Subject: Tracked base for robot builders

Hello,

We supply running gear to small robot builders and university labs. They keep asking us for an all-metal tracked chassis, delivered assembled, on which they can mount their own arm, camera or sensor mast. Please design one for us. We expect to sell 500 a year at a middle price: above the toy kits, well below industrial vehicles.

It must carry 10 kg on its deck and still turn on the spot, on hard floors all day and on short carpet for a moment. Speed matters little; 0.05 m/s is enough. It works indoors on dry, sometimes gritty floors, and crosses cables and door strips up to 8 mm high. Laden, it needs 25 mm of clearance under the hull. If a track jams, the drive must survive.

Our customers ship robots in a case that leaves 400 x 270 x 115 mm for the base. They lift it by hand, so keep it under 5.5 kg without battery and controller.

They bring their own three-cell lithium pack with an XT60 plug, and their own controller. Treat the supply as 12 V, with about 13 W drawn in steady driving. The controller must be able to command each track separately and read how far it has run. The deck should accept a standard-size servo and an Arduino Uno R3 on its own hole pattern. The main switch must stay within reach when the deck is loaded.

A customer must be able to open and close a track with hand tools.

The maker is a small sheet-metal and machining shop. It can pay for one costly mould or die for the whole product, no more, and it assembles by hand.

Regards

## Design

**What 10 kg does to a small tracked base**

I allow 4.65 kg for the base, so the laden robot, without its battery, weighs 14.65 x 9.81 = 144 N. Three cases size it.

The first is turning on the spot. With 225 mm of track on the floor, track centres 199 mm apart and a friction of 0.6, each side must pull 0.6 x 144 x 225 / 4 / 199 = 24 N. The second is a jam, where the motor pulls as hard as its current limit allows. The third is cresting an edge, when the whole weight may stand on one pair of road wheels: 72 N each.

**Drive across the hull**

Motors set lengthwise would need bevel gears. Set across the hull, two 37 mm spur gear motors fit tail to tail: each reaches 61.6 mm in from the wall to the back of its encoder board, plus 5.8 for the socket, so the pair takes 135 of the 143 mm inside. That fixes the hull at 146 mm wide.

A sprocket of 12 teeth at 10 mm pitch has a pitch radius of 19.3 mm and feeds 120 mm a turn. At 35 rpm that is 0.07 m/s. The turn needs 24 N x 19.3 mm = 0.46 N m; with the track's own drag I allow 0.55, against 0.7 rated. Carpet I estimate at 0.9 for a short time. I limit each motor to 1 A, or 1.6 N m, because its gears bear 2. That is 1,600 / 19.3 = 83 N in the track. A resettable fuse in each motor's output opens if the stall lasts.

The sprocket could be one machined drum. Two laser-cut stainless discs, 2 mm thick and 23.4 mm apart, do the same work and leave the middle free for the track's guide horns. Three brass pillars join them. A brass hub slides onto the shaft until the floor of its bore meets the shaft's end, which puts the teeth on the track's line; two M4 set screws then grip the flat.

**Eighty links a side**

Two tracks of 80 links make 80,000 links a year. Milling them would swamp the shop. Folded sheet links would need a costly progressive die too, with extra bends for horn and tread. So the one costly tool goes on a zinc die-cast link, 41 mm wide, with knuckles, tread, sprocket windows and horn in one shot. The die parts through both pin axes, and side cores form the holes. The knuckles are only 3.4 mm across, so the pin is 1.4 mm wire. A short knurl holds it in the link's middle knuckle, and a punch drives it out from the inner side.

**Twelve sprung wheels**

Rigid wheels would tip the whole hull over every cable. Torsion bars would work on stress: a 1.9 mm bar at the 520 N mm of full travel sees 16 x 520 / (π x 1.9³) = 390 MPa. But left and right pivots share an axis, so the bars would have to be staggered, and every end anchored. I use trailing bell cranks instead, each with a tension spring hooked over two M3 screws.

The arm is 24 mm from pivot to axle and 16 mm to the spring, laser-cut from 3 mm S355. It swings 37 degrees, which lifts the wheel 10.6 mm. The spring, 1 mm wire with 15 coils of 6 mm mean diameter, gives 80,000 / (8 x 6³ x 15) = 3.1 N/mm. At full bump it pulls about 35 N, which is 24 N at the wheel and some 290 N over twelve, twice the laden weight. The payload sinks the hull by 1.2 to 1.7 mm, depending on friction in the pivots. A steel stop pin on the crank runs in an arc slot in the wall and stops the arm at both ends.

Each road wheel is a pair of 608 bearings running directly on the links, with 3.9 mm between them for the horns. Turned wheels would add 12 more pieces and still need bearings. The price is steel on zinc, with some noise.

The wheel overhangs its pivot by 21 mm, so the pivot must not bind. Taking the reactions at the ends of the 8 mm hub, it would lock at a friction of about 0.6. Greased steel on a bronze bush stays far below that. With 72 N on the wheel, the arm's weakest section, 2 mm each side of the hub, bends at 72 x 20.9 / (4 x 3² / 6) = 250 MPa, against 355. The 0.03 mm press fit presses with 210,000 x 0.03 / 8 / (2.6 + 3.6) = 127 MPa, which adds a mean hoop tension of 127 x 8 / 4 = 254 there. That makes 504, so the eye must be widened or the press eased, and that joint needs a load test.

**The idler's moment**

Driving astern against a jam puts up to 2 x 83 = 166 N on the idler. It is two 6301 bearings, 37 mm across, on an M6 screw. At the outer slot washer the screw's core sees 166 x 21.9 / 10.7 = 340 MPa in bending, against the 450 of A2-70; an M5 would see about 570. Tightening adds tension to that, so its torque must be worked out and the jam needs a test. The axle sits ahead of the deck's folds, where the 1.5 mm wall has a free edge. A 3 mm plate therefore leads the moment, 166 x 26.5 = 4.4 N m, back to an M4 screw under the fold. I estimate that the wall then bears 6.

The axle can move 7 mm in its slot, which changes the loop by about 12 mm, more than a link. There is no sprung tensioner. Two return rollers a side carry the upper run.

**Two folded shells**

The hull is one 1.5 mm S355 sheet: deck, two walls and a small tail tab, three bends in all. A 10 kg load across mid-deck, 100 mm long and lying over the servo opening and two small holes, gives 98 x 143 / 4 / (73.6 x 1.5² / 6) = 127 MPa.

The floor is 1.2 mm DC01 with its flanges turned down. The arm pivots pass through wall and flange together, and their nuts can be reached from below. Both shells are painted black.

The deck has a 41 x 20 mm servo opening and the Uno's four holes; the board hangs face down beneath, clear of the load. The rocker switch snaps into the tail tab, below the deck's top.

**Leads, assembly and repair**

The driver board stands on 10 mm pillars on the floor. The battery lead feeds a 3 A fuse, then the switch, then two H-bridges and a 5 V regulator. One six-core lead to each motor carries power and encoder signals, and two keyed sockets serve the customer's controller. No lead crosses a moving joint.

The motors go in first, aslant, while the hull is open below. Spring anchors, rollers, idlers and switch follow, then the floor with its board. Arms, springs, sprockets and tracks all go on from outside, so they can be serviced without opening the hull.

**Against the brief**

- Size: met. 360 x 244 x 100 mm against 400 x 270 x 115, over the heads of the idlers' screws.
- Mass: to be weighed. My sum of the pieces is about 4.65 kg, under 5.5.
- Payload: on level floors with the load central, springs and deck bear it: about 12 N a wheel against 24, and 127 MPa against 355. The arms miss the 72 N case until eye or press is changed; it then waits for the arms' load test, and relies on fully tightened pivot screws. With the load at one end, the end wheels' share has still to be worked out.
- Speed: met, 0.07 m/s at 12 V against 0.05.
- Turning: met by calculation on hard floors, 0.55 N m against 0.7; carpet to be tested.
- Grit and all-day wear: not shown. Track hinges, arm pivots and gearboxes are unsealed; a run on gritty floor must show which need seals.
- 8 mm obstacles: with the load central, wheel travel suffices, 10.6 less 1.7 leaves 8.9 mm. With the load at one end, the end arms already stand on their stops and have no travel left, so the hull itself must ride up over the cable. Both to be tested with the track on.
- Clearance: met with the load central, 31 mm under the walls and about 29 laden, against 25. The arms' lower ends and axle nuts hang to about 10 mm above the floor, but within 10 mm of the tracks' inner edges. With the load at one end of the deck, missed: 10 kg over the end wheels puts the weight's centre 98 x 112.5 / 144 = 77 mm from the middle, while the six wheels of that half, at full bump, bear their 144 N only 67.5 mm from it, so the end arms reach their stops and leave 31 - 10.6 = about 20 mm beside them, and less under the hull's end. Stiffer springs have still to be worked out, together with hooks and anchor screws that bear their heavier pull, and with the track's tension, which the end arms' springs help to set. Before release they must be tested with the load there. The model still has the weaker springs, hooks and anchor screws described above.
- Jam: 1.6 N m against gears good for 2, but the armature's momentum, geared 168 to 1, adds a shock not yet calculated; to be tested. The shaft's overhung load on the gearbox's sleeve bearing needs the same test.
- Supply: met. 2 x 0.5 A plus 0.1 A at 12 V is about 13 W.
- XT60 plug, controller signals, Uno and switch: met.
- Servo: not shown. A standard body is about 20 mm wide, and paint narrows the 20 mm opening, which must be widened.
- Arm, camera or mast: the deck has holes for M3 and M4 screws; what moment it bears there needs a sum.
- Track repair: met with a punch and hammer, a new pin and a drop of threadlocker. It is done at the front of the idler, where the wall ends short of the pins and leaves room for the punch.
- Middle price at 500 a year: not costed. Only the link needs a costly tool.

Weak spots remain. The teeth stand 4 mm into the links, and a laden turn astern frees about 5 mm of slack or a little more; I estimate that the track jumps at 9, so idler setting matters. At full bump the spring hooks bend at 32 x 35 x 3 / π = about 1,070 MPa and need a fatigue test. The arms have no dampers, the gearboxes no seals, and the battery is only strapped to the floor.

design.py (build123d, millimetres) builds the pieces and their assembly, and ends with product, the parts list, where each made piece names the folder of its shop programs. Its other words: bodies: what moves as one, the first standing still; joins: how the copies of a body hold; joints: a tree, each at 0 in the pose drawn; stops: copies that meet at the end of a range; loops: pins that close a linkage; couples: gears, screws, belts and cables; rolls: how it runs on the floor; springs: their two ends; cables: drawn only; order: each copy with the way it comes from, and how far; show: about six seconds of the product at work; along: threaded on before the wire is fixed; carries: the load of its use; yearly: how many are made in a year; spec: the ratings, loads, sizes and flows of such a product; drives: what moves each axis; tools: tool points with their payload. Part 1 of 2:

FILE: design.py
"""Metal tracked robot chassis, 360 x 244 x 100. x runs across, y from the idlers to the sprockets, z up."""
import math
from functools import cache

from build123d import *


SIDES = (1, -1)
EDGE = 0.3  # chamfer on small turned pieces
UP = (Align.CENTER, Align.CENTER, Align.MIN)
DOWN = (Align.CENTER, Align.CENTER, Align.MAX)

# Standard parts
CLEAR = {3: 3.4, 4: 4.5, 5: 5.5, 6: 6.6}  # clearance holes
THREAD_PITCH = {3: 0.5, 4: 0.7, 5: 0.8, 6: 1}
TAP_DRILL = {d: d - pitch for d, pitch in THREAD_PITCH.items()}
CAP_HEAD = {3: (5.5, 2.5), 4: (7, 3), 5: (8.5, 4), 6: (10, 5)}  # ISO 4762: head, key
NUT = {3: (5.5, 2.4, 4), 4: (7, 3.2, 5), 5: (8, 4.7, 6.2), 6: (10, 5.2, 7)}
WASHER = {3: (3.2, 7, 0.5), 4: (4.3, 9, 0.8), 5: (5.3, 10, 1), 6: (6.4, 12, 1.6)}  # ISO 7089: bore, outside, thickness
LARGE_WASHER = (6.4, 18, 1.6)  # ISO 7093 M6
SPRING_WASHER_OD = 6.2  # DIN 127 B, M3: outer diameter, greatest
SPRING_WASHER_S = 0.8  # thickness, pressed flat
SPRING_WASHER_B = 1.3  # width of the section
BEARING_608 = (8, 22, 7, 12.5)  # bore, outside, width, inner ring
BEARING_6301, IDLER_BALL = (12, 37, 12, 19.5), 7

# Hull
SHEET = 1.5
BEND_R = 1.5
HULL_W = 146
DECK_Z = 100
WALL_OUT = HULL_W / 2
WALL_IN = WALL_OUT - SHEET
FOLD_Y = (-139, 137)  # ends of the two folds
NOSE = (32, -169.5)  # half width and place of the deck's front edge
TAIL = (61, 151)
WALL_FOOT = 31
WALL_EDGE = [(-167, 78), (-167, 54), (-147, WALL_FOOT), (164, WALL_FOOT), (181, 54), (181, 82)]
HULL_SCREW_Y = (-50, 85, 156)
DECK_PAIRS = [(42, -123, 3.2), (49, -109, 3.2), (37, -103, 4.2), (42, -73, 3.2), (37, -29, 4.2), (49, -6, 3.2), (11, 50, 3.2), (49, 94, 3.2), (25, 91, 12)]
DECK_MIDDLE = [(-68, 20), (-6, 3.2), (69, 3.2)]
UNO_DRILLING = [(66.04, 35.56), (66.04, 7.62), (13.97, 2.54), (15.24, 50.8)]  # Arduino Uno R3, from its corner
UNO_CORNER = (42, -58.5)  # it hangs face down on spacers under the deck, clear of the load, with its USB socket toward +x
UNO_HOLES = [(UNO_CORNER[0] - u, UNO_CORNER[1] + v) for u, v in UNO_DRILLING]
SPARE_HOLE = (53, -46)
HORN_Y, HORN_CIRCLE = -106, 14  # four holes of a servo horn
SERVO_Y, SERVO_OPENING = 34, (41, 20)  # standard servo
SERVO_NOTCH = (52, 3, 5)  # length over both ends, width, spacing
SMALL_HOLE = 3.2
TAIL_TAB = (19, 83, 2)  # folded down for the main switch, where no load covers it: width, foot, corner radius
SWITCH_Z = 89.7

# Bottom plate
PLATE_Z = 45  # its top
PLATE_T, PLATE_BEND_R = 1.2, 1
PLATE_Y = (-159, 169)
PLATE_HALF = WALL_IN
FLANGE_NOSE = -147  # where the flange's front edge meets its foot
WINDOW, WINDOW_R = (68, 32), 8
WINDOW_Y = (-111, 4, 112)
PLATE_HOLE_X = 38
PLATE_HOLE_Y = (-75, -48, -19, 27, 56, 86)

# Track link: y runs from its front pin to its rear pin, z out through the tread
TRACK_W = 41
TRACK_X = 99.5
LINKS = 80
PITCH = 10
KNUCKLE_R = 1.7
TREAD = 2.6  # from the pin to the ground
LINK_PLAY = 0.3
LINK_FOLD = (-55, 8)  # what a hinge allows, inward and outward
MIDDLE_KNUCKLE = 6.7  # half width
END_KNUCKLE = 16  # where it starts
POINT_R = 1.5  # the end knuckles taper to this
LINK_DRAFT = 4
WEB_TOP, PAD_FOOT = 0.1, 1
TOOTH_X = 12.7  # middle of the sprocket windows
TOOTH_WINDOW = (3.6, 3.6)
TOOTH_Y = 4.8
PAD_NOSE, PAD_WING = (5.4, 1.4), (13.9, 9.6)
RIB_X, RIB_W = (15.8, 15), 0.5  # a rib runs from each end knuckle back to the pad's wing
DIMPLE = (3.6, 1.6, 1.6)  # y, diameter, depth
HORN_BASE, HORN_H, HORN_DRAFT = (3.2, 4.6), 3.6, 9  # guide horn
GATE = (8, 1)  # the land on the middle knuckle where the gate is trimmed
PIN_D = 1.4
PIN_KNURL = (1.5, 12)  # straight ribs, raised from the wire, that cut into the middle knuckle: diameter, length
GRIP_HOLE, GRIP_DRAFT = 1.42, 0.25  # the middle knuckle's hole widens both ways from this
PIN_HOLE, CORE_DRAFT = 1.56, 0.5  # the other knuckles' holes pass the knurl, and widen outward from this
TAUT = (PIN_HOLE - PIN_D) / 2  # the pin is fast in its own link; the rear holes lie forward by their play, so that a pulled link has its pitch
PIN_HEAD = (2.4, 0.6)
PIN_L = TRACK_W - 1

# Suspension
STATIONS = 6
FIRST_PIVOT_Y, PIVOT_STEP, PIVOT_Z = -117, 45, 37
ARM_T = 3
ARM_L = 24  # pivot to axle
CRANK_L = 16  # pivot to spring
ARM_EYES = (6, 5, 3.5)  # radii at pivot, axle and spring
ARM_WAIST = (8, 6)  # width of the leg and of the crank
CRANK_HOLE = 3.1
ARM_HUB_AF, ARM_HUB_COLLAR = 10, 3  # its hexagon, between arm and wall
ARM_HUB_D, ARM_HUB_L, ARM_HUB_PRESS = 8, 8, 0.03  # greased; friction takes a sixth of the wheel's moment
BUSH_D, BUSH_BORE, BUSH_PLAY, BUSH_FLOAT = 6, 4.1, 0.06, 0.3
BUSH_FLANGE = (9, 1)
BUSH_L = BUSH_FLANGE[1] + ARM_HUB_L + BUSH_FLOAT
BUMP = 37  # an arm's swing; a pin on its crank runs in an arc slot of the wall, and stops it at both ends
STOP_PIN_D, STOP_PIN_L, STOP_COLLAR, STOP_PLAY = 5, 6.5, (7, 3), 0.4
ANCHOR = (23, 7)  # from the crank's screw with the arm hanging: back, up
SPRING_OD, SPRING_WIRE, SPRING_COILS = 7, 1, 15
HOOK_REACH = (3 + SPRING_WIRE) / 2  # from the middle of its M3 screw to the middle of the hook's wire
SPRING_FREE = SPRING_COILS * SPRING_WIRE + 2 * (SPRING_OD - SPRING_WIRE)  # close-wound; each hook is a loop with a gap of 3.2, which passes the screw's shank
HOOK_GAP = 2.4  # between the crank's nut and its screw's head
WHEEL_R = BEARING_608[1] / 2
RUN_PLAY = 0.1  # between a wheel and the links
WHEEL_Z = TREAD + KNUCKLE_R + RUN_PLAY + WHEEL_R
ARM_TRAIL = math.degrees(math.acos((PIVOT_Z - WHEEL_Z) / ARM_L))
REAR_LIFT = 5.5  # the track lifts the end arms; the idler is set to lift the front one 8 degrees, which keeps 12 N in the track
REAR_SLACK = 1  # the track hangs this far behind the last wheel
ARM_HUB_X = WALL_OUT + BUSH_FLANGE[1] + BUSH_FLOAT / 2
ARM_X = ARM_HUB_X + ARM_HUB_COLLAR
ARM_OUT = ARM_X + ARM_T
WHEEL_X = ARM_OUT + 2 * NUT[5][1] + WASHER[5][2]  # inner face of the inner bearing
WHEEL_GAP = 2 * (TRACK_X - WHEEL_X - BEARING_608[2])
HOOK_X = ARM_OUT + NUT[3][1] + HOOK_GAP / 2

# Idlers and return rollers
IDLER = (-154.6, 72.5)
IDLER_SLOT = (13, CLEAR[6])  # under the washers: it sets the track's length by 12, and a link is 10
IDLER_PLATE_T, IDLER_PLATE_EYES = ARM_T, (10, 6)  # it leads the idler's moment back to the fold: the wall then bears 6 N m, and a jammed track gives 4
IDLER_PLATE_SCREW = (-120, 84)
IDLER_PLATE_OUT = WALL_OUT + IDLER_PLATE_T
IDLER_X = IDLER_PLATE_OUT + 2 * LARGE_WASHER[2] + NUT[6][1]  # inner face of the inner bearing
IDLER_SPAN = 2 * (TRACK_X - IDLER_X)
ROLLERS = ((-54, 82.5), (59, 82.5))
ROLLER_X = WALL_OUT + 2 * NUT[6][1] + WASHER[6][2]
ROLLER_SPAN = 2 * (TRACK_X - ROLLER_X)
STUB_L = 60  # M6, threaded up to the head
SLEEVE_PLAY, SLEEVE_SHORT = 0.02, 0.04  # under the bearing's bore and width: the washers nip the rings, then bear on the sleeve

# Sprocket
SPROCKET = (160, 76)
TEETH = 12
PITCH_R = PITCH / 2 / math.sin(math.pi / TEETH)
ROOT_R, TIP_R = 16.8, 21  # the teeth stand 4 into the links: it takes 9 of slack to ride over them, and a laden turn astern frees 5
TOOTH_ROOT_W, TOOTH_TIP_W = 2.9, 1.2
DISC_T = 2
DISC_X = TRACK_X - TOOTH_X - DISC_T / 2
PILLAR_D, PILLAR_CIRCLE = 5.5, 21
PILLAR_L = 2 * TOOTH_X - DISC_T
PILLAR_THREAD = 6
HUB_D = 15  # its body stands between the discs, as long as the pillars
HUB_SPIGOT, HUB_FLATS = (10, DISC_T - 0.3), 8  # diameter and length; the flats drive the outer disc
HUB_NECK = (13, 9)  # through the inner disc and on along the shaft
HUB_THREAD = 11
HUB_CORE = HUB_THREAD + 3 * THREAD_PITCH[6]
HUB_LEAD_IN = 0.3
DISC_PLAY = 0.2
SET_SCREWS, SET_SCREW_L = (-5, 2.5), 5  # both on the shaft's flat, measured from the hub's shoulder

# Gear motor: 37 mm, six M3 on a 31 circle, 6 mm D shaft 7 off the middle
GEARBOX_D, GEARBOX_L = 37, 26
GEARBOX_WALL, FRONT_PLATE, BACK_PLATE = 0.8, 4, 2
CAN_D, CAN_L, CAN_WALL = 36, 32, 1.5
BRUSH_CAP, CAP_SEAM, CAP_NOTCH = 3.5, 0.4, (3, 1.5)
SHAFT_OFF = 7
SHAFT_D, SHAFT_FLAT, SHAFT_L, FLAT_L = 6, 5.5, 21, 12
HUB_BORE_DEPTH = WALL_IN + SHAFT_L - (DISC_X + DISC_T - HUB_NECK[1])  # the shaft's end meets its floor, which sets the sprocket on the track's line
BOSS_D, BOSS_H = 12, 6
BOSS_HOLE = 13.5  # the motor goes in aslant, past the other one's tail
MOTOR_CIRCLE, MOTOR_THREAD = 31, 3  # a screw that goes deeper jams the gears
MOTOR_HOLES = [(MOTOR_CIRCLE / 2 * math.sin(k * math.pi / 3), MOTOR_CIRCLE / 2 * math.cos(k * math.pi / 3) - SHAFT_OFF) for k in range(6)]
MOTOR_SCREWS = MOTOR_HOLES[1:]  # the sixth lies too near the boss for a hole in the wall
STAGES = [(10, 36)] * 4  # teeth of pinion and wheel, from the motor on: 168 to 1
GEAR_PINS = [(6.4, -14), (-3, -15.3), (-8.9, -8.5)]  # from the output shaft
GEARBOX_PILLARS = [(13.5, -3), (-13, 0.5), (1.8, -23)]
STAGE_STEP, GEAR_FACE, SPINDLE_D = 4.6, 3, 2
ARMATURE_D, ARMATURE_L = 23, 15
MOTOR_END = GEARBOX_L + CAN_L
ENCODER_D, ENCODER_GAP, PCB = 32, 2, 1.6  # Hall encoder on the motor's tail
ENCODER_MAGNET = (13, 3)
ENCODER_SOCKET_AT = 12.5  # from the motor's axis
ENCODER_FACE = MOTOR_END + ENCODER_GAP + PCB

# Driver board, on the bottom plate: the controller's sockets face the middle window, the fuse lies under the servo opening
BOARD, BOARD_CORNER = (84, 42), 2
BOARD_HOLE_Y = PLATE_HOLE_Y[-3:-1]
BOARD_Y = sum(BOARD_HOLE_Y) / 2
BOARD_HOLES = [(side * PLATE_HOLE_X, y - BOARD_Y) for side in SIDES for y in BOARD_HOLE_Y]
HEXAGON_STANDOFF_M = 3  # thread, major diameter
HEXAGON_STANDOFF_L = 10  # length
HEXAGON_STANDOFF_AF = 5.5  # width across flats
HEXAGON_STANDOFF_DEPTH = 5.0  # thread depth from each end; half of L where it runs right through
BOARD_Z = PLATE_Z + HEXAGON_STANDOFF_L
SOCKET = (17.4, 5.8, 7)  # JST XH, six ways at 2.5
SMALL_SOCKET = (7.4, 5.8, 7)  # JST XH, two ways
CONTROL_SOCKET = (13.9, 4.8, 7.6)  # JST PH, six ways at 2, lying; a motor's plug doesn't enter it
SOCKET_WALL, SOCKET_FLOOR, PLUG_L, PLUG_GRIP = 0.8, 2, 7.5, 0.06
MOTOR_SOCKET = (22, 15.5)  # on the board
SWITCH_SOCKET = (0, MOTOR_SOCKET[1])
CONTROL_Y = -14.6  # the back of the controller's sockets
LEAD_D = 4

# Battery lead: soldered into the board, gripped by a clip, and long enough to reach the nose or come up through the deck's large hole
WIRE_D, WIRE_PADS, WIRE_PITCH, WIRE_HOLE = 2.3, (0, -14), 4.8, 1.6  # 0.75 mm2
INLET, INLET_PINS, INLET_CUP = (15.5, 16, 8.2), 7.2, (4.5, 6)  # XT60, male: its size, its pins' pitch, their sleeved solder cups
INLET_AT = (58, -134)
CLIP_AT = (PLATE_HOLE_X, PLATE_HOLE_Y[2])
CLIP_D, CLIP_W, CLIP_T, CLIP_BEND, CLIP_GAP = 5, 10, 1.2, 1, 0.2  # nylon P-clip
CLIP_HOLE, CLIP_REACH, CLIP_END = 4.4, 10.5, 15.5  # the last two from the lead's axis
CLIP_TOP = PLATE_Z + 2 * CLIP_T + CLIP_GAP

# Main switch: a snap-in rocker
SWITCH_L = 15  # rim length, in front of the panel
SWITCH_W = 10.5  # rim width
SWITCH_RIM = 1.5  # rim thickness
SWITCH_CUT_L = 13.5  # cut-out length
SWITCH_CUT_W = 8.5  # cut-out width
SWITCH_PANEL_MIN = 0.8  # thinnest panel
SWITCH_PANEL_MAX = 2  # thickest panel
SWITCH_DEPTH = 10.5  # body depth behind the panel's front, without the tabs
SWITCH_TILT = 11  # tilt of the rocker to either side
SWITCH_TAB_W = 2.8  # width of the push-on tabs
SWITCH_TAB_L = 6  # length of the tabs
SWITCH_TABS = [[0, 0], [5, 0]]  # tabs' places, x and y
SWITCH_WIRE_D = 1.6  # 0.5 mm2
SWITCH_Y = TAIL[1] + BEND_R + SHEET

PIVOT_Y = [FIRST_PIVOT_Y + k * PIVOT_STEP for k in range(STATIONS)]


# ---------------------------------------------------------------- the run of the track

def turned(point, degrees, about=(0, 0)):
    c, s = math.cos(math.radians(degrees)), math.sin(math.radians(degrees))
    return about[0] + c * point[0] - s * point[1], about[1] + s * point[0] + c * point[1]


def axle_at(k, lift):
    return turned((0, -ARM_L), ARM_TRAIL + lift, (PIVOT_Y[k], PIVOT_Z))


def root_of(f, low, high):
    """Where the rising function f passes zero."""
    for _ in range(34):
        middle = (low + high) / 2
        low, high = (middle, high) if f(middle) < 0 else (low, middle)
    return low


def pin_line(front_lift):
    """The line on which the pins run, rearward from the first roller: a function from length to (y, z)."""
    wrapped = lambda r: math.hypot(r + KNUCKLE_R, PITCH / 2) + RUN_PLAY
    top, lying = SPROCKET[1] + PITCH_R, WHEEL_Z - TREAD
    wheels = [(ROLLERS[0], top - ROLLERS[0][1]), (SPROCKET, PITCH_R), (turned((REAR_SLACK, 0), 0, axle_at(5, REAR_LIFT)), wrapped(WHEEL_R)), (axle_at(4, 0), lying), (axle_at(1, 0), lying),
              (axle_at(0, front_lift), wrapped(WHEEL_R)), (IDLER, wrapped(BEARING_6301[1] / 2))]
    runs = []
    for (a, ra), (b, rb) in zip(wheels, wheels[1:] + wheels[:1]):
        d = math.dist(a, b)
        runs.append((math.degrees(math.atan2(b[1] - a[1], b[0] - a[0]) + math.asin((rb - ra) / d)), math.sqrt(d * d - (rb - ra) ** 2)))

    def point(s):
        i = 0
        while True:
            (a, ra), (b, rb) = wheels[i], wheels[(i + 1) % len(wheels)]
            heading, straight = runs[i]
            if s <= straight:
                return turned((s, ra), heading, a)
            arc = math.radians((heading - runs[(i + 1) % len(runs)][0] + 90) % 360 - 90) * rb
            if s <= straight + arc:
                return turned((0, rb), heading - math.degrees((s - straight) / rb), b)
            s, i = s - straight - arc, (i + 1) % len(runs)
    return point


def stepped(front_lift, travel):
    point, s = pin_line(front_lift), SPROCKET[0] - ROLLERS[0][0] - PITCH - travel
    pins = [point(s)]
    for _ in range(LINKS):
        s += root_of(lambda ds: math.dist(point(s + ds), pins[-1]) - PITCH, PITCH - 0.1, PITCH + 0.5)
        pins.append(point(s))
    return pins


@cache
def track(travel):
    """With the first link so far ahead of the sprocket's top: the front arm's lift that closes the loop, and each link's front pin and heading."""
    lift = root_of(lambda a: (p := stepped(a, travel))[-1][0] - p[0][0], 4, 20)
    pins = stepped(lift, travel)
    return lift, [(a, math.degrees(math.atan2(b[1] - a[1], b[0] - a[0]))) for a, b in zip(pins, pins[1:])]


FRONT_LIFT, LINK_PLACES = track(0)
LIFTS = [FRONT_LIFT, *[0] * (STATIONS - 2), REAR_LIFT]
SPROCKET_TURN = 180 / TEETH


# ---------------------------------------------------------------- made pieces

def wall_holes():
    """(y, z, diameter) of the holes that a side wall shares with the bottom plate's flange."""
    return [(y, PIVOT_Z, CLEAR[4]) for y in PIVOT_Y] + [(y, PIVOT_Z, CLEAR[3]) for y in HULL_SCREW_Y]


def side_holes():
    return [*wall_holes(), (*IDLER_PLATE_SCREW, CLEAR[4]), (*SPROCKET, BOSS_HOLE), *[(*at, CLEAR[6]) for at in ROLLERS],
            *[(*spring_ends(k)[1], CLEAR[3]) for k in range(STATIONS)],
            *[(SPROCKET[0] + u, SPROCKET[1] + v, CLEAR[3]) for u, v in MOTOR_SCREWS]]


def deck_holes():
    return [*[(side * x, y, d) for x, y, d in DECK_PAIRS for side in SIDES], *[(0, y, d) for y, d in DECK_MIDDLE],
            *[(*at, SMALL_HOLE) for at in (*UNO_HOLES, SPARE_HOLE)],
            *[(*turned((HORN_CIRCLE / 2, 0), 90 * k, (0, HORN_Y)), SMALL_HOLE) for k in range(4)]]


def cut_holes(holes):
    for u, v, d in holes:
        with Locations((u, v)):
            Circle(d / 2, mode=Mode.SUBTRACT)


def both_halves(half):
    return half + [(-x, y) for x, y in reversed(half) if x]


@cache
def servo_opening():
    length, width, spacing = SERVO_NOTCH
    with BuildSketch() as opening:
        with Locations((0, SERVO_Y)):
            Rectangle(*SERVO_OPENING)
            with GridLocations(0, spacing, 1, 3):
                SlotOverall(length, width)
    return opening.sketch


@cache
def wall_slots():
    """The idler's slot, and an arc for each stop pin."""
    short = math.degrees(STOP_PLAY / CRANK_L)
    with BuildSketch() as arc:
        SlotArc(Edge.make_circle(CRANK_L, start_angle=90 + short, end_angle=90 + BUMP - short), STOP_PIN_D + 2 * STOP_PLAY)
    with BuildSketch() as slots:
        with Locations([(y, PIVOT_Z) for y in PIVOT_Y]):
            add(arc.sketch)
        with Locations(IDLER):
            SlotOverall(*IDLER_SLOT)
    return slots.sketch


@cache
def tail_tab():
    """(x, z) below its bend."""
    width, foot, corner = TAIL_TAB
    with BuildSketch() as tab:
        with Locations((0, foot)):
            Rectangle(width, DECK_Z - SHEET - BEND_R - foot, align=(Align.CENTER, Align.MIN))
        fillet(tab.vertices().group_by(Axis.Y)[0], corner)
        with Locations((0, SWITCH_Z)):
            Rectangle(SWITCH_CUT_L, SWITCH_CUT_W, mode=Mode.SUBTRACT)
    return tab.sketch


def make_upper_hull():
    fold_x, fold_z = WALL_IN - BEND_R, DECK_Z - SHEET - BEND_R
    with BuildPart() as hull:
        with BuildSketch(Plane.YZ.offset(WALL_IN)):
            Polygon((FOLD_Y[0], fold_z), *WALL_EDGE, (FOLD_Y[1], fold_z), align=None)
            cut_holes(side_holes())
            add(wall_slots(), mode=Mode.SUBTRACT)
        extrude(amount=SHEET)
        with BuildSketch(Plane.XZ.offset(-FOLD_Y[1])):
            with Locations((fold_x, fold_z)):
                Circle(BEND_R + SHEET)
                Circle(BEND_R, mode=Mode.SUBTRACT)
                Rectangle(2 * SHEET, 2 * SHEET, align=Align.MIN, mode=Mode.INTERSECT)
        extrude(amount=FOLD_Y[1] - FOLD_Y[0])
        mirror(about=Plane.YZ)
        with BuildSketch(Plane.XY.offset(DECK_Z - SHEET)):
            Polygon(*both_halves([NOSE, (fold_x, FOLD_Y[0]), (fold_x, FOLD_Y[1]), TAIL]), align=None)
            cut_holes(deck_holes())
            add(servo_opening(), mode=Mode.SUBTRACT)
        extrude(amount=SHEET)
        with BuildSketch(Plane.YZ):
            with Locations((TAIL[1], fold_z)):
                Circle(BEND_R + SHEET)
                Circle(BEND_R, mode=Mode.SUBTRACT)
                Rectangle(2 * SHEET, 2 * SHEET, align=Align.MIN, mode=Mode.INTERSECT)
        extrude(amount=TAIL_TAB[0] / 2, both=True)
        with BuildSketch(Plane.XZ.offset(-SWITCH_Y)):
            add(tail_tab())
        extrude(amount=SHEET)
    return hull.part


def make_idler_plate():
    """Its origin is the middle of the idler's slot."""
    screw, (large, small) = [a - b for a, b in zip(IDLER_PLATE_SCREW, IDLER)], IDLER_PLATE_EYES
    heading, lean = math.degrees(math.atan2(screw[1], screw[0])), math.degrees(math.acos((large - small) / math.hypot(*screw)))
    with BuildPart() as plate:
        with BuildSketch():
            Circle(large)
            with Locations(tuple(screw)):
                Circle(small)
            Polygon(*[turned((r, 0), heading + way * lean, at) for r, way, at in ((large, -1, (0, 0)), (small, -1, screw), (small, 1, screw), (large, 1, (0, 0)))], align=None)
            SlotOverall(*IDLER_SLOT, mode=Mode.SUBTRACT)
            cut_holes([(*screw, CLEAR[4])])
        extrude(amount=IDLER_PLATE_T)
    return plate.part


def plate_holes():
    return [(side * PLATE_HOLE_X, y, CLEAR[3]) for side in SIDES for y in PLATE_HOLE_Y]


def make_bottom_plate():
    fold_x, fold_z = PLATE_HALF - PLATE_T - PLATE_BEND_R, PLATE_Z - PLATE_T - PLATE_BEND_R
    with BuildPart() as plate:
        with BuildSketch(Plane.YZ.offset(PLATE_HALF - PLATE_T)):
            Polygon((PLATE_Y[0], fold_z), (FLANGE_NOSE, WALL_FOOT), (PLATE_Y[1], WALL_FOOT), (PLATE_Y[1], fold_z), align=None)
            cut_holes(wall_holes())
        extrude(amount=PLATE_T)
        with BuildSketch(Plane.XZ.offset(-PLATE_Y[1])):
            with Locations((fold_x, fold_z)):
                Circle(PLATE_BEND_R + PLATE_T)
                Circle(PLATE_BEND_R, mode=Mode.SUBTRACT)
                Rectangle(2 * PLATE_T, 2 * PLATE_T, align=Align.MIN, mode=Mode.INTERSECT)
        extrude(amount=PLATE_Y[1] - PLATE_Y[0])
        mirror(about=Plane.YZ)
        with BuildSketch(Plane.XY.offset(PLATE_Z - PLATE_T)):
            Polygon(*both_halves([(fold_x, y) for y in PLATE_Y]), align=None)
            with Locations([(0, y) for y in WINDOW_Y]):
                RectangleRounded(*WINDOW, WINDOW_R, mode=Mode.SUBTRACT)
            cut_holes(plate_holes())
        extrude(amount=PLATE_T)
    return plate.part


def spring_ends(k):
    return turned(ARM_CRANK, LIFTS[k], (PIVOT_Y[k], PIVOT_Z)), turned(ANCHOR, 0, (PIVOT_Y[k], PIVOT_Z + CRANK_L))


def spring_length(k):
    return math.dist(*spring_ends(k)) + 2 * HOOK_REACH


ARM_AXLE = turned((0, -ARM_L), ARM_TRAIL)
ARM_CRANK = (0, CRANK_L)


@cache
def arm_outline():
    with BuildSketch() as outline:
        for end, width in zip((ARM_AXLE, ARM_CRANK), ARM_WAIST):
            SlotCenterPoint((end[0] / 2, end[1] / 2), end, width)
        for at, r in zip(((0, 0), ARM_AXLE, ARM_CRANK), ARM_EYES):
            with Locations(at):
                Circle(r)
        fillet([v for v in outline.vertices() if len([e for e in outline.edges() if e.geom_type == GeomType.LINE and e.distance_to(v) < 0.01])], ARM_T)
    return outline.sketch


def make_swing_arm():
    with BuildPart() as arm:
        with BuildSketch():
            add(arm_outline())
            cut_holes([(0, 0, ARM_HUB_D), (*ARM_AXLE, CLEAR[5]), (*ARM_CRANK, CRANK_HOLE)])
        extrude(amount=ARM_T)
    return arm.part


def turned_piece(profile):
    with BuildPart() as piece:
        with BuildSketch(Plane.XZ):
            Polygon(*profile, align=None)
        revolve(axis=Axis.Z)
    return piece.part


def collared_profile(collar, d, length, bore):
    """A collar on z = 0 and a chamfered spigot above it."""
    (collar_d, collar_l), r = collar, d / 2
    return [(bore / 2, 0), (collar_d / 2, 0), (collar_d / 2, collar_l), (r, collar_l), (r, length - EDGE), (r - EDGE, length), (bore / 2, length)]


PIVOT_BUSH = (BUSH_FLANGE, BUSH_D - BUSH_PLAY, BUSH_L, BUSH_BORE)
ARM_HUB = ((ARM_HUB_AF / math.cos(math.pi / 6), ARM_HUB_COLLAR), ARM_HUB_D + ARM_HUB_PRESS, ARM_HUB_L, BUSH_D)
STOP_PIN = (STOP_COLLAR, STOP_PIN_D, STOP_PIN_L, 3)


def make_pivot_bush():
    return turned_piece(collared_profile(*PIVOT_BUSH))


def make_stop_pin():
    return turned_piece(collared_profile(*STOP_PIN))


def make_arm_hub():
    with BuildPart() as hub:
        with BuildSketch():
            RegularPolygon(ARM_HUB_AF / 2, 6, major_radius=False)
        extrude(amount=ARM_HUB_COLLAR)
        Cylinder((ARM_HUB_D + ARM_HUB_PRESS) / 2, ARM_HUB_L, align=UP)
        chamfer(hub.edges().sort_by(Axis.Z)[-1], EDGE)
        Hole(BUSH_D / 2)
        Cone(BUSH_D / 2 + EDGE, BUSH_D / 2, EDGE, align=UP, mode=Mode.SUBTRACT)
    return hub.part


def sleeve_profile(bearing, screw, gap):
    """Two seats for the bearings' bores and a collar between their inner rings; z = 0 is the collar's middle."""
    bore, _, width, ring = bearing
    seat, collar, end = (bore - SLEEVE_PLAY) / 2, ring / 2 - 0.5, gap / 2 + width - SLEEVE_SHORT
    half = [(collar, gap / 2), (seat, gap / 2), (seat, end - EDGE), (seat - EDGE, end), (screw / 2 + 0.05, end)]
    return [(r, -z) for r, z in reversed(half)] + half


WHEEL_SLEEVE = (BEARING_608, 5, WHEEL_GAP)
ROLLER_SLEEVE = (BEARING_608, 6, ROLLER_SPAN - 2 * BEARING_608[2])
IDLER_SLEEVE = (BEARING_6301, 6, IDLER_SPAN - 2 * BEARING_6301[2])


def make_wheel_sleeve():
    return turned_piece(sleeve_profile(*WHEEL_SLEEVE))


def make_roller_sleeve():
    return turned_piece(sleeve_profile(*ROLLER_SLEEVE))


def make_idler_sleeve():
    return turned_piece(sleeve_profile(*IDLER_SLEEVE))


PILLARS = [turned((0, PILLAR_CIRCLE / 2), 120 * k + 1.5 * 360 / TEETH) for k in range(3)]  # under the pins, clear of the horns and of the set screw's key


@cache
def disc_outline():
    """The tooth on +y enters the window of a link that lies level on top."""
    off = TOOTH_Y - PITCH / 2
    with BuildSketch() as tooth:
        with BuildLine():
            Polyline((off - TOOTH_ROOT_W / 2, ROOT_R + 0.4), (off - TOOTH_ROOT_W / 2, ROOT_R - 1), (off + TOOTH_ROOT_W / 2, ROOT_R - 1), (off + TOOTH_ROOT_W / 2, ROOT_R + 0.4))
            RadiusArc((off + TOOTH_ROOT_W / 2, ROOT_R + 0.4), (off + TOOTH_TIP_W / 2, TIP_R), -PITCH)
            Line((off + TOOTH_TIP_W / 2, TIP_R), (off - TOOTH_TIP_W / 2, TIP_R))
            RadiusArc((off - TOOTH_TIP_W / 2, TIP_R), (off - TOOTH_ROOT_W / 2, ROOT_R + 0.4), -PITCH)
        make_face()
    with BuildSketch() as outline:
        Circle(ROOT_R)
        with PolarLocations(0, TEETH):
            add(tooth.sketch)
    return outline.sketch


def toothed_disc(bore, flats):
    with BuildSketch() as seat:
        Circle((bore + DISC_PLAY) / 2)
        if flats:
            Rectangle(flats + DISC_PLAY, HUB_D, mode=Mode.INTERSECT)
    with BuildPart() as disc:
        with BuildSketch():
            add(disc_outline())
            add(seat.sketch, mode=Mode.SUBTRACT)
            cut_holes([(*at, SMALL_HOLE) for at in PILLARS])
        extrude(amount=DISC_T)
    return disc.part


def make_sprocket_disc():
    return toothed_disc(HUB_SPIGOT[0], HUB_FLATS)


def make_inner_disc():
    return toothed_disc(HUB_NECK[0], None)


def make_sprocket_pillar():
    with BuildPart() as pillar:
        Cylinder(PILLAR_D / 2, PILLAR_L, align=UP)
        chamfer(pillar.edges().filter_by(GeomType.CIRCLE), EDGE)
        Hole(TAP_DRILL[3] / 2)
        with Locations((0, 0, 0), (0, 0, PILLAR_L - PILLAR_THREAD)):
            Cylinder(3 / 2, PILLAR_THREAD, align=UP, mode=Mode.SUBTRACT)
    return pillar.part


def make_sprocket_hub():
    """z = 0 is the shoulder against the inner disc."""
    (spigot_d, spigot_l), (neck_d, neck_l) = HUB_SPIGOT, HUB_NECK
    with BuildPart() as hub:
        Cylinder(HUB_D / 2, PILLAR_L, align=UP)
        Cylinder(spigot_d / 2, PILLAR_L + spigot_l, align=UP)
        Cylinder(neck_d / 2, neck_l, align=DOWN)
        rims = hub.edges().filter_by(GeomType.CIRCLE).sort_by(Axis.Z)
        chamfer([rims[0], rims[-1], *rims.group_by(SortBy.RADIUS)[-1]], EDGE)
        with Locations([(side * (HUB_FLATS + HUB_D) / 2, 0, PILLAR_L) for side in SIDES]):
            Box(HUB_D, HUB_D, spigot_l, align=UP, mode=Mode.SUBTRACT)
        with Locations((0, 0, -neck_l)):
            Cylinder(SHAFT_D / 2, HUB_BORE_DEPTH, align=UP, mode=Mode.SUBTRACT)
            Cone(SHAFT_D / 2 + HUB_LEAD_IN, SHAFT_D / 2, HUB_LEAD_IN, align=UP, mode=Mode.SUBTRACT)
        with Locations((0, 0, PILLAR_L + spigot_l)):
            Cylinder(6 / 2, HUB_THREAD, align=DOWN, mode=Mode.SUBTRACT)
            Cylinder(TAP_DRILL[6] / 2, HUB_CORE, align=DOWN, mode=Mode.SUBTRACT)
        with Locations([Location((0, 0, z), (-90, 0, 0)) for z in SET_SCREWS]):
            Cylinder(4 / 2, HUB_D, align=UP, mode=Mode.SUBTRACT)
    return hub.part


def link_plan():
    """The link's outline at the parting, which runs through both pins."""
    r, gap, tip = KNUCKLE_R + 0.2, KNUCKLE_R + LINK_PLAY, TRACK_W / 2
    near, far = MIDDLE_KNUCKLE + LINK_PLAY, END_KNUCKLE - LINK_PLAY
    return both_halves([(MIDDLE_KNUCKLE, -r), (MIDDLE_KNUCKLE, gap), (END_KNUCKLE, gap), (END_KNUCKLE, -r), (tip, -POINT_R), (tip, POINT_R), (far, PITCH - gap),
                        (far, PITCH + r), (near, PITCH + r), (near, PITCH - gap)])


def link_windows():
    with BuildSketch() as windows:
        with Locations([(side * TOOTH_X, TOOTH_Y) for side in SIDES]):
            RectangleRounded(*TOOTH_WINDOW, 0.4)
    return windows.sketch


@cache
def link_blank():
    """The link without its pin holes."""
    gap, near, far = KNUCKLE_R + LINK_PLAY, MIDDLE_KNUCKLE + LINK_PLAY, END_KNUCKLE - LINK_PLAY
    windows = link_windows()
    with BuildPart() as link:
        with BuildSketch():
            Polygon(*link_plan(), align=None)
        extrude(amount=-KNUCKLE_R, taper=LINK_DRAFT)
        mirror(about=Plane.XY)
        with BuildSketch(Plane.YZ):
            SlotCenterPoint((PITCH / 2, 0), (PITCH, 0), 2 * KNUCKLE_R)
        extrude(amount=TRACK_W, both=True, mode=Mode.INTERSECT)
        with BuildSketch(Plane.XY.offset(WEB_TOP)):  # sunk fields round the windows and behind the points
            Polygon((8, gap + 0.9), (15.2, gap + 0.9), (14.7, 8.2), (13.2, 8.2), align=None)
            Polygon((16.4, gap), (TRACK_W / 2 + 1, gap), (16, PITCH - gap), align=None)
            mirror(about=Plane.YZ)
        extrude(amount=KNUCKLE_R, taper=-LINK_DRAFT, mode=Mode.SUBTRACT)
        with BuildSketch(Plane.XY.offset(TREAD)):  # chevron pad and side ribs
            (front, rear), w = RIB_X, RIB_W / 2
            rib = [(rear - w, PAD_WING[1]), (front - w, gap + 0.3), (front + w, gap + 0.3), (rear + w, PAD_WING[1]), (rear + w, PITCH + 0.3)]
            Polygon(*both_halves([(PAD_NOSE[0], 0.2), PAD_NOSE, PAD_WING, *rib, (near + 0.3, PITCH + 0.3), (near + 0.3, PITCH - gap - 0.3)]), align=None)
        extrude(amount=PAD_FOOT - TREAD, taper=-LINK_DRAFT)
        with BuildSketch(Plane.XY.offset(-KNUCKLE_R)):
            with Locations((0, PITCH / 2)):
                RectangleRounded(*HORN_BASE, 1)
        extrude(amount=-HORN_H, taper=HORN_DRAFT)
        with Locations((0, -KNUCKLE_R, 0)):
            Box(GATE[0], KNUCKLE_R, GATE[1], align=(Align.CENTER, Align.MIN, Align.CENTER))
        for way in SIDES:
            extrude(windows, amount=way * TREAD, taper=-LINK_DRAFT, mode=Mode.SUBTRACT)
        with Locations((0, DIMPLE[0], TREAD)):
            Cone(DIMPLE[1] / 2 - 0.2, DIMPLE[1] / 2, DIMPLE[2], align=DOWN, mode=Mode.SUBTRACT)
    return link.part


def core_pins():
    """For one side, the (x, radius) outline of each hinge's core pin: it tapers in the knuckles, and is straight between them."""
    r, slope, tip = PIN_HOLE / 2, math.tan(math.radians(CORE_DRAFT)), TRACK_W / 2
    near, far = MIDDLE_KNUCKLE + LINK_PLAY, END_KNUCKLE - LINK_PLAY
    mouth = MIDDLE_KNUCKLE - EDGE
    return {0: [(0, GRIP_HOLE / 2), (mouth, GRIP_HOLE / 2 + mouth * math.tan(math.radians(GRIP_DRAFT))), (MIDDLE_KNUCKLE, r), (END_KNUCKLE, r), (tip, r + (tip - END_KNUCKLE) * slope)],
            PITCH - TAUT: [(near - LINK_PLAY, r), (far + LINK_PLAY, r + (far - near + 2 * LINK_PLAY) * slope)]}


def make_track_link():
    blank = link_blank()
    with BuildPart() as link:
        add(blank)
        for y, outline in core_pins().items():
            for side in SIDES:
                with BuildSketch():
                    Polygon(*[(side * x, y + r) for x, r in [(outline[0][0], 0), *outline, (outline[-1][0], 0)][::-side]], align=None)
                revolve(axis=Axis((0, y, 0), (1, 0, 0)), mode=Mode.SUBTRACT)
    return link.part


def pin_profile(knurled=True):
    """z = 0 is under the head."""
    (knurl_d, knurl_l), (head_d, head_h), r = PIN_KNURL, PIN_HEAD, PIN_D / 2
    low, high = -(TRACK_W + knurl_l) / 2, -(TRACK_W - knurl_l) / 2
    knurl = [(r, low - EDGE), (knurl_d / 2, low), (knurl_d / 2, high), (r, high + EDGE)] * knurled
    return [(0, -PIN_L), (r - 0.2, -PIN_L), (r, 0.4 - PIN_L), *knurl, (r, 0), (head_d / 2, 0), (head_d / 2, head_h - 0.2), (head_d / 2 - 0.2, head_h), (0, head_h)]


def make_track_pin():
    return turned_piece(pin_profile())


def stretched_spring(k):
    """All twelve are coiled alike; the end arms, which the track lifts, stretch theirs further."""
    with BuildPart() as spring:
        Cylinder(SPRING_OD / 2, spring_length(k), align=UP)
        Hole(SPRING_OD / 2 - SPRING_WIRE)
    return spring.part


def make_front_spring():
    return stretched_spring(0)


def make_spring():
    return stretched_spring(1)


def make_rear_spring():
    return stretched_spring(STATIONS - 1)


def make_driver_board():
    with BuildPart() as board:
        with BuildSketch():
            RectangleRounded(*BOARD, BOARD_CORNER)
            cut_holes([(*at, SMALL_HOLE) for at in BOARD_HOLES])
            with Locations(WIRE_PADS), GridLocations(0, WIRE_PITCH, 1, 2):
                Circle(WIRE_HOLE / 2, mode=Mode.SUBTRACT)
        extrude(amount=PCB)
    return board.part


# ---------------------------------------------------------------- bought pieces

def make_cap_screw(d, length):
    head, key = CAP_HEAD[d]
    with BuildPart() as screw:
        Cylinder(head / 2, d, align=UP)
        chamfer(screw.edges().sort_by(Axis.Z)[-1], d / 10)
        Cylinder(d / 2, length, align=DOWN)
        chamfer(screw.edges().sort_by(Axis.Z)[0], d / 10)
        with BuildSketch(Plane.XY.offset(d)):
            RegularPolygon(key / 2, 6, major_radius=False)
        extrude(amount=-0.55 * d, mode=Mode.SUBTRACT)
    return screw.part


def make_pan_screw(length):
    with BuildPart() as screw:
        Cylinder(5.6 / 2, 2.4, align=UP)
        fillet(screw.edges().sort_by(Axis.Z)[-1], 1.2)
        Cylinder(3 / 2, length, align=DOWN)
        with Locations((0, 0, 2.4)), PolarLocations(0, 2, angular_range=180):
            Box(3, 0.7, 1.4, align=DOWN, mode=Mode.SUBTRACT)
    return screw.part


def make_set_screw():
    with BuildPart() as screw:
        Cylinder(4 / 2, SET_SCREW_L, align=DOWN)
        chamfer(screw.edges().sort_by(Axis.Z)[0], 0.5)
        with BuildSketch():
            RegularPolygon(1, 6, major_radius=False)
        extrude(amount=-2, mode=Mode.SUBTRACT)
    return screw.part


def make_nut(d, locking=False):
    flats, height, over_all = NUT[d]
    with BuildPart() as nut:
        Cylinder(flats * 0.58, height, align=UP)
        chamfer(nut.edges().filter_by(GeomType.CIRCLE), flats * 0.07)
        with BuildSketch():
            RegularPolygon(flats / 2, 6, major_radius=False)
        extrude(amount=height, mode=Mode.INTERSECT)
        if locking:
            Cylinder(flats * 0.47, over_all, align=UP)
            fillet(nut.edges().sort_by(Axis.Z)[-1], flats * 0.07)
        Hole(d / 2)
    return nut.part


def make_spring_washer_washer():
    with BuildPart() as washer:
        Cylinder(SPRING_WASHER_OD / 2, SPRING_WASHER_S, align=(Align.CENTER, Align.CENTER, Align.MIN))
        Cylinder(SPRING_WASHER_OD / 2 - SPRING_WASHER_B, 3 * SPRING_WASHER_S, mode=Mode.SUBTRACT)
        with Locations(Location((SPRING_WASHER_OD / 2, 0, SPRING_WASHER_S / 2), (30, 0, 0))):  # the slanting split
            Box(SPRING_WASHER_OD / 2, 0.12 * SPRING_WASHER_B + 0.1, 4 * SPRING_WASHER_S, mode=Mode.SUBTRACT)
    return washer.part


def make_washer(bore, outside, thickness):
    with BuildPart() as washer:
        Cylinder(outside / 2, thickness, align=UP)
        Hole(bore / 2)
    return washer.part


def shielded_face(outside, ring):
    """(radius, z) across one face of an outer ring and its shield."""
    r, land = outside / 2, outside * 0.43
    return [(r, EDGE), (r - EDGE, 0), (land, 0), (land, 0.7), (land - 0.6, 0.7), (land - 0.9, EDGE), (ring / 2 + 0.05, EDGE)]


def make_wheel_inner_ring():
    bore, _, width, ring = BEARING_608
    return make_washer(bore, ring, width)


def make_wheel_outer_ring():
    _, outside, width, ring = BEARING_608
    face = shielded_face(outside, ring)
    return turned_piece(face[::-1] + [(r, width - z) for r, z in face])


def make_idler_inner_ring():
    bore, outside, width, ring = BEARING_6301
    with BuildPart() as inner:
        Cylinder(ring / 2, width, align=UP)
        Hole(bore / 2)
        with Locations((0, 0, width / 2)):
            Torus((bore + outside) / 4, IDLER_BALL / 2 + 0.05, mode=Mode.SUBTRACT)
    return inner.part


def make_idler_outer_ring():
    """With its two shields, and seven balls in their cage."""
    bore, outside, width, ring = BEARING_6301
    face, path = shielded_face(outside, ring), (bore + outside) / 4
    shoulder = 2 * path - ring / 2
    face += [(face[-1][0], 2 * EDGE), (shoulder, 2 * EDGE)]
    with BuildPart() as outer:
        with BuildSketch(Plane.XZ):
            Polygon(*face[::-1], *[(r, width - z) for r, z in face], align=None)
            with Locations((path, width / 2)):
                Rectangle(2, 0.6)
        revolve(axis=Axis.Z)
        with Locations((0, 0, width / 2)), PolarLocations(path, 7, start_angle=20):
            Sphere(IDLER_BALL / 2)
    return outer.part


def make_hexagon_standoff_standoff():
    up = (Align.CENTER, Align.CENTER, Align.MIN)
    with BuildPart() as standoff:
        Cylinder(0.59 * HEXAGON_STANDOFF_AF, HEXAGON_STANDOFF_L, align=up)
        chamfer(standoff.edges().filter_by(GeomType.CIRCLE), 0.08 * HEXAGON_STANDOFF_AF)  # turned ends, which cut the hexagon's corners
        with BuildSketch():
            RegularPolygon(HEXAGON_STANDOFF_AF / 2, 6, major_radius=False, rotation=30)
        extrude(amount=HEXAGON_STANDOFF_L, mode=Mode.INTERSECT)
        with Locations((0, 0, 0), (0, 0, HEXAGON_STANDOFF_L - HEXAGON_STANDOFF_DEPTH)):
            Cylinder(HEXAGON_STANDOFF_M / 2, HEXAGON_STANDOFF_DEPTH, align=up, mode=Mode.SUBTRACT)  # threads, at their major diameter
    return standoff.part


# The gear motor's parts share one origin: the shaft's axis on the mounting face. Its gears are pitch cylinders
GEAR_AXES = [(0, -SHAFT_OFF), *GEAR_PINS, (0, 0)]


def stage(n):
    """Of the nth mesh: the pinion's radius, the wheel's, and the height of their lower faces."""
    (pinion, wheel), span = STAGES[n], math.dist(*GEAR_AXES[n:n + 2]) - 0.1
    return span * pinion / (pinion + wheel), span * wheel / (pinion + wheel), BACK_PLATE - GEARBOX_L + 1 + n * STAGE_STEP


def make_gearbox():
    room = GEARBOX_L - FRONT_PLATE - BACK_PLATE
    with BuildPart() as gearbox:
        with Locations(GEAR_AXES[0]):
            Cylinder(GEARBOX_D / 2, GEARBOX_L, align=DOWN)
        chamfer(gearbox.edges().filter_by(GeomType.CIRCLE), 0.5)
        with Locations((*GEAR_AXES[0], -FRONT_PLATE)):
            Cylinder(GEARBOX_D / 2 - GEARBOX_WALL, room, align=DOWN, mode=Mode.SUBTRACT)
            Cylinder(stage(0)[0] + 0.5, GEARBOX_L, align=DOWN, mode=Mode.SUBTRACT)
        for places, d in ((GEAR_PINS, SPINDLE_D), (GEARBOX_PILLARS, 3)):
            with Locations([(*at, -FRONT_PLATE) for at in places]):
                Cylinder(d / 2, room, align=DOWN)
        with Locations(MOTOR_HOLES):
            Hole(3 / 2, MOTOR_THREAD)
        Cylinder(BOSS_D / 2, BOSS_H, align=UP)
        chamfer(gearbox.edges().sort_by(Axis.Z)[-1], 0.5)
        Cylinder(SHAFT_D / 2 + 0.02, 2 * BOSS_H, mode=Mode.SUBTRACT)
    return gearbox.part


def make_output_shaft():
    _, wheel, z = stage(3)
    with BuildPart() as shaft:
        with Locations((0, 0, z)):
            Cylinder(wheel, -FRONT_PLATE - 0.2 - z, align=UP)
            Cylinder(SHAFT_D / 2 - 0.01, SHAFT_L - z, align=UP)
        chamfer(shaft.edges().sort_by(Axis.Z)[-1], 0.5)
        with Locations((0, SHAFT_FLAT, SHAFT_L)):
            Box(SHAFT_D, SHAFT_D, FLAT_L, align=DOWN, mode=Mode.SUBTRACT)
    return shaft.part


def make_cluster_gear(n):
    (_, wheel, z), (pinion, _, _) = stage(n), stage(n + 1)
    with BuildPart() as gear:
        with Locations((*GEAR_PINS[n], z)):
            Cylinder(wheel, GEAR_FACE, align=UP)
            Cylinder(pinion, STAGE_STEP + GEAR_FACE, align=UP)
            Hole(SPINDLE_D / 2 + 0.03)
    return gear.part

def make_motor_can():
    """With its brush cap, rear bearing and two terminals."""
    seam = make_washer(CAN_D - 2 * CAP_SEAM, CAN_D + 1, CAP_SEAM)
    with BuildPart() as can:
        with Locations((*GEAR_AXES[0], -GEARBOX_L)):
            Cylinder(CAN_D / 2, CAN_L, align=DOWN)
            chamfer(can.edges().filter_by(GeomType.CIRCLE), 0.6)
            with Locations((0, 0, -CAN_WALL)):
                Cylinder(CAN_D / 2 - CAN_WALL, CAN_L - 2 * CAN_WALL, align=DOWN, mode=Mode.SUBTRACT)
            with Locations((0, 0, BRUSH_CAP - CAN_L)):  # the cap's seam, and the notches that clock it
                add(seam, mode=Mode.SUBTRACT)
                with PolarLocations(CAN_D / 2, 2):
                    Box(2 * CAP_SEAM, *CAP_NOTCH, align=UP, mode=Mode.SUBTRACT)
            with Locations((0, 0, -CAN_L)):
                Cylinder(4.5, ENCODER_GAP, align=DOWN)
                with GridLocations(0, 26, 1, 2):
                    Box(3, 0.6, ENCODER_GAP, align=DOWN)
            with Locations((0, 0, CAN_WALL - CAN_L)), GridLocations(0, 10.2, 1, 2):
                Box(3, 4, 5, align=UP)
            Hole(SPINDLE_D / 2 + 0.02)
    return can.part


def make_field_magnet():
    with BuildPart() as magnet:
        with BuildSketch(Plane.XY.offset(-GEARBOX_L - 3)):
            Circle(CAN_D / 2 - CAN_WALL)
            Circle(ARMATURE_D / 2 + 0.5, mode=Mode.SUBTRACT)
            Polygon((0, 0), (CAN_D, CAN_D / 2), (0, CAN_D), (-CAN_D, CAN_D / 2), align=None, mode=Mode.INTERSECT)
        extrude(amount=-ARMATURE_L - 4)
    return magnet.part


def make_armature():
    """Three wound poles, commutator and pinion on one spindle."""
    pinion, _, z = stage(0)
    top = -GEARBOX_L - 5
    with BuildPart() as armature:
        with BuildSketch(Plane.XY.offset(top)):
            with Locations(GEAR_AXES[0]):
                Circle(ARMATURE_D / 2)
                with PolarLocations(ARMATURE_D / 2, 3):
                    Rectangle(ARMATURE_D / 2, 2, mode=Mode.SUBTRACT)
        extrude(amount=-ARMATURE_L)
        with Locations(GEAR_AXES[0]):
            for r, upper, lower in ((ARMATURE_D / 2 - 3, top + 2.5, top - ARMATURE_L - 2.5), (3, top, CAN_WALL + 0.2 - MOTOR_END), (pinion, z + GEAR_FACE, z),
                                    (SPINDLE_D / 2, z, -ENCODER_FACE - 1 - ENCODER_MAGNET[1])):
                with Locations((0, 0, upper)):
                    Cylinder(r, upper - lower, align=DOWN)
    return armature.part


def make_encoder_magnet():
    return make_washer(SPINDLE_D, *ENCODER_MAGNET)


def make_socket(size):
    """Keyed by two slots."""
    length, width, height = size
    with BuildPart() as socket:
        Box(*size, align=UP)
        with Locations((0, 0, SOCKET_FLOOR)):
            Box(length - 2 * SOCKET_WALL, width - 2 * SOCKET_WALL, height, align=UP, mode=Mode.SUBTRACT)
            with Locations((0, -width / 2, 0)), GridLocations(length / 2, 0, 2, 1):
                Box(1.4, 2, height, align=UP, mode=Mode.SUBTRACT)
    return socket.part


def make_plug(size):
    """z = 0 is the foot of its socket."""
    length, width, _ = size
    with BuildPart() as plug:
        with Locations((0, 0, SOCKET_FLOOR)):
            Box(length - 2 * SOCKET_WALL + PLUG_GRIP, width - 2 * SOCKET_WALL + PLUG_GRIP, PLUG_L, align=UP)
            with Locations((0, SOCKET_WALL - width / 2, 0)), GridLocations(length / 2, 0, 2, 1):
                Box(1.2, 2 * SOCKET_WALL, PLUG_L, align=UP)
    return plug.part


def make_encoder_board():
    """With its two Hall sensors, a quarter of a pulse apart."""
    with BuildPart() as board:
        Cylinder(ENCODER_D / 2, PCB, align=DOWN)
        Hole(3)
        with PolarLocations(ENCODER_MAGNET[0] / 2 + 1.5, 2, start_angle=-45, angular_range=180):
            Box(1.5, 4, 4, align=UP)
    return board.part


def make_battery_inlet():
    """Its mouth faces -y; two cut corners key the plug."""
    width, length, height = INLET
    with BuildPart() as inlet:
        with BuildSketch(Plane.XZ) as outline:
            with Locations((0, height / 2)):
                Rectangle(width, height)
            chamfer(outline.vertices().group_by(Axis.X)[-1], 2.4)
        extrude(amount=length)
        with BuildSketch(Plane.XZ.offset(length)):
            offset(outline.sketch_local, -0.8, kind=Kind.INTERSECTION)
            with Locations((0, height / 2)), GridLocations(INLET_PINS, 0, 2, 1):
                Circle(1.75, mode=Mode.SUBTRACT)
        extrude(amount=-8, mode=Mode.SUBTRACT)
        with BuildSketch(Plane.XZ):
            with Locations((0, height / 2)), GridLocations(INLET_PINS, 0, 2, 1):
                Circle(INLET_CUP[0] / 2)
        extrude(amount=-INLET_CUP[1])
    return inlet.part


def make_lead_clip():
    """The lead runs along y above the origin; the screw is at +x."""
    loop, bend = (CLIP_D + CLIP_T) / 2, CLIP_BEND + CLIP_T / 2  # to the middle of the band
    middle, upper_leg = loop + CLIP_T / 2, 1.5 * CLIP_T + CLIP_GAP
    fall = math.degrees(math.asin((middle - upper_leg - bend) / (loop + bend)))
    bend_x = (loop + bend) * math.cos(math.radians(fall))
    with BuildPart() as band:
        with BuildLine(Plane.XZ) as path:
            Line((CLIP_END, CLIP_T / 2), (0, CLIP_T / 2))
            CenterArc((0, middle), loop, -90, -270 - fall)
            CenterArc((bend_x, upper_leg + bend), bend, 180 - fall, 90 + fall)
            Line((bend_x, upper_leg), (CLIP_END, upper_leg))
        with BuildSketch(Plane(origin=(CLIP_END, 0, CLIP_T / 2), x_dir=(0, 1, 0), z_dir=(-1, 0, 0))):
            Rectangle(CLIP_W, CLIP_T)
        sweep(path=path.line)
        with Locations((CLIP_REACH, 0)):
            Hole(CLIP_HOLE / 2)
        fillet(band.edges().filter_by(Axis.Z).group_by(Axis.X)[-1], 0.4 * CLIP_W)
    return band.part


def make_switch_housing():
    with BuildPart() as housing:
        with Locations((0, 0, SWITCH_RIM / 2)):
            Box(SWITCH_L, SWITCH_W, SWITCH_RIM)
        fillet(housing.edges().filter_by(Axis.Z), 1)
        chamfer(housing.faces().sort_by(Axis.Z)[-1].edges(), 0.5)
        with Locations((0, 0, -SWITCH_DEPTH / 2)):
            Box(SWITCH_CUT_L - 0.3, SWITCH_CUT_W - 0.3, SWITCH_DEPTH)
        with BuildSketch(Plane.XZ):  # snap wedges at both ends; their slopes take every panel thickness
            end = SWITCH_CUT_L / 2 - 0.2
            Polygon((end, -SWITCH_PANEL_MIN), (end + 0.75, -SWITCH_PANEL_MAX - 0.4), (end, -SWITCH_DEPTH * 0.65), align=None)
            mirror(about=Plane.YZ)
        extrude(amount=SWITCH_CUT_W * 0.22, both=True)
        with Locations((0, 0, -2.5 - SWITCH_L / 10)):  # well for the rocker
            Box(SWITCH_CUT_L - 2.3, SWITCH_CUT_W - 1.7, SWITCH_L, align=(Align.CENTER, Align.CENTER, Align.MIN), mode=Mode.SUBTRACT)
        with Locations(Location((0, 0, SWITCH_RIM / 2), (90, 0, 0))):
            Cylinder(0.65, SWITCH_CUT_W - 0.8, mode=Mode.SUBTRACT)  # the rocker's pivots snap in here
        with Locations(*[(x, y, -SWITCH_DEPTH - SWITCH_TAB_L / 2) for x, y in SWITCH_TABS]):
            Box(0.8, SWITCH_TAB_W, SWITCH_TAB_L)
        with Locations(*[Location((x, y, -SWITCH_DEPTH - SWITCH_TAB_L * 0.6), (0, 90, 0)) for x, y in SWITCH_TABS]):
            Cylinder(SWITCH_TAB_W / 7, 2, mode=Mode.SUBTRACT)
    return housing.part


def make_switch_rocker():
    r, slope = SWITCH_CUT_L / 2 - 1.3, math.tan(math.radians(SWITCH_TILT))
    top = SWITCH_RIM / 2 + 0.3  # height of the V's bottom above the pivot
    with BuildPart() as level:
        with BuildSketch(Plane.XZ):
            Circle(r)
            Polygon((0, top), (r, top + r * slope), (r, -2), (-r, -2), (-r, top + r * slope), align=None, mode=Mode.INTERSECT)
        extrude(amount=SWITCH_CUT_W / 2 - 1, both=True)
        with Locations(Location((0, 0, 0), (90, 0, 0))):
            Cylinder(0.6, SWITCH_CUT_W - 0.9)
        with BuildSketch(Plane(Location((0.55 * r, 0, top + 0.55 * r * slope), (0, -SWITCH_TILT, 0)))):
            Rectangle(r * 0.4, 0.6)  # I: on
        extrude(amount=-0.2, mode=Mode.SUBTRACT)
        with BuildSketch(Plane(Location((-0.55 * r, 0, top + 0.55 * r * slope), (0, SWITCH_TILT, 0)))):
            Circle(r * 0.2)  # O: off
            Circle(r * 0.2 - 0.5, mode=Mode.SUBTRACT)
        extrude(amount=-0.2, mode=Mode.SUBTRACT)
    with BuildPart() as rocker:
        with Locations(Location((0, 0, SWITCH_RIM / 2), (0, -SWITCH_TILT, 0))):
            add(level.part)
    return rocker.part


# ---------------------------------------------------------------- places

def outward(side, x, at, turn=0):
    """On the axis through (y, z) = at, x from the middle; the piece's z points away from the hull and its y up."""
    return Location((side * x, *at), (turn, 0, 0)) * Plane((0, 0, 0), (0, side, 0), (side, 0, 0)).location


def inward(side, x, at, turn=0):
    return outward(-side, -x, at, turn)


def flat(side, x, thickness, at, turn):
    """A flat piece that lies the same way round on both sides, from x outward."""
    return outward(1, x if side > 0 else -x - thickness, at, turn)


def between(side, x, a, b):
    return Plane((side * x, *a), (0, a[1] - b[1], b[0] - a[0]), (0, b[0] - a[0], b[1] - a[1])).location


ARMS = [(side, k) for side in SIDES for k in range(STATIONS)]
PIVOTS = [(side, (PIVOT_Y[k], PIVOT_Z)) for side, k in ARMS]
AXLES = [(side, axle_at(k, LIFTS[k])) for side, k in ARMS]
CRANKS = [(side, spring_ends(k)[0]) for side, k in ARMS]
ANCHORS = [(side, spring_ends(k)[1]) for side, k in ARMS]
SPRING_PLACES = {(side, k): between(side, HOOK_X, *spring_ends(k)) * Pos(0, 0, -HOOK_REACH) for side, k in ARMS}
ROLLER_STUBS = [(side, at) for side in SIDES for at in ROLLERS]
IDLER_STUBS = [(side, IDLER) for side in SIDES]
STUBS = ROLLER_STUBS + IDLER_STUBS
STUB_NUTS = [outward(side, WALL_OUT + n * NUT[6][1], at) for side, at in ROLLER_STUBS for n in range(2)] + [outward(side, IDLER_PLATE_OUT + LARGE_WASHER[2], at) for side, at in IDLER_STUBS]
STUB_LOCKNUTS = [inward(side, WALL_IN - LARGE_WASHER[2] * (at == IDLER), at) for side, at in STUBS]
MOTOR_FIXINGS = [outward(side, WALL_OUT, turned(at, 0, SPROCKET)) for side in SIDES for at in MOTOR_SCREWS]
HULL_SCREWS = [(side, (y, PIVOT_Z)) for side in SIDES for y in HULL_SCREW_Y]
SPROCKET_PILLARS = [(side, turned(at, SPROCKET_TURN, SPROCKET)) for side in SIDES for at in PILLARS]
WHEEL_FACES = (WHEEL_X, 2 * TRACK_X - WHEEL_X - BEARING_608[2])
ROLLER_FACES = (ROLLER_X, ROLLER_X + ROLLER_SPAN - BEARING_608[2])
IDLER_FACES = (IDLER_X, IDLER_X + IDLER_SPAN - BEARING_6301[2])
AXLE_WASHERS = (WHEEL_X - WASHER[5][2], 2 * TRACK_X - WHEEL_X)
ROLLER_WASHERS = (ROLLER_X - WASHER[6][2], ROLLER_X + ROLLER_SPAN)
IDLER_WASHERS = (IDLER_X - LARGE_WASHER[2], IDLER_X + IDLER_SPAN)
STUB_SCREWS = [outward(side, IDLER_WASHERS[1] + LARGE_WASHER[2] if at == IDLER else ROLLER_WASHERS[1] + WASHER[6][2], at) for side, at in STUBS]
DISC_FACES = (DISC_X, DISC_X + DISC_T + PILLAR_L)
DISC_OUT = DISC_FACES[1] + DISC_T
FLANGE_IN = PLATE_HALF - PLATE_T
MOTORS = [outward(side, WALL_IN, SPROCKET) for side in SIDES]
MOTOR_AXIS = turned(GEAR_AXES[0], 0, SPROCKET)
ENCODER_X = WALL_IN - ENCODER_FACE
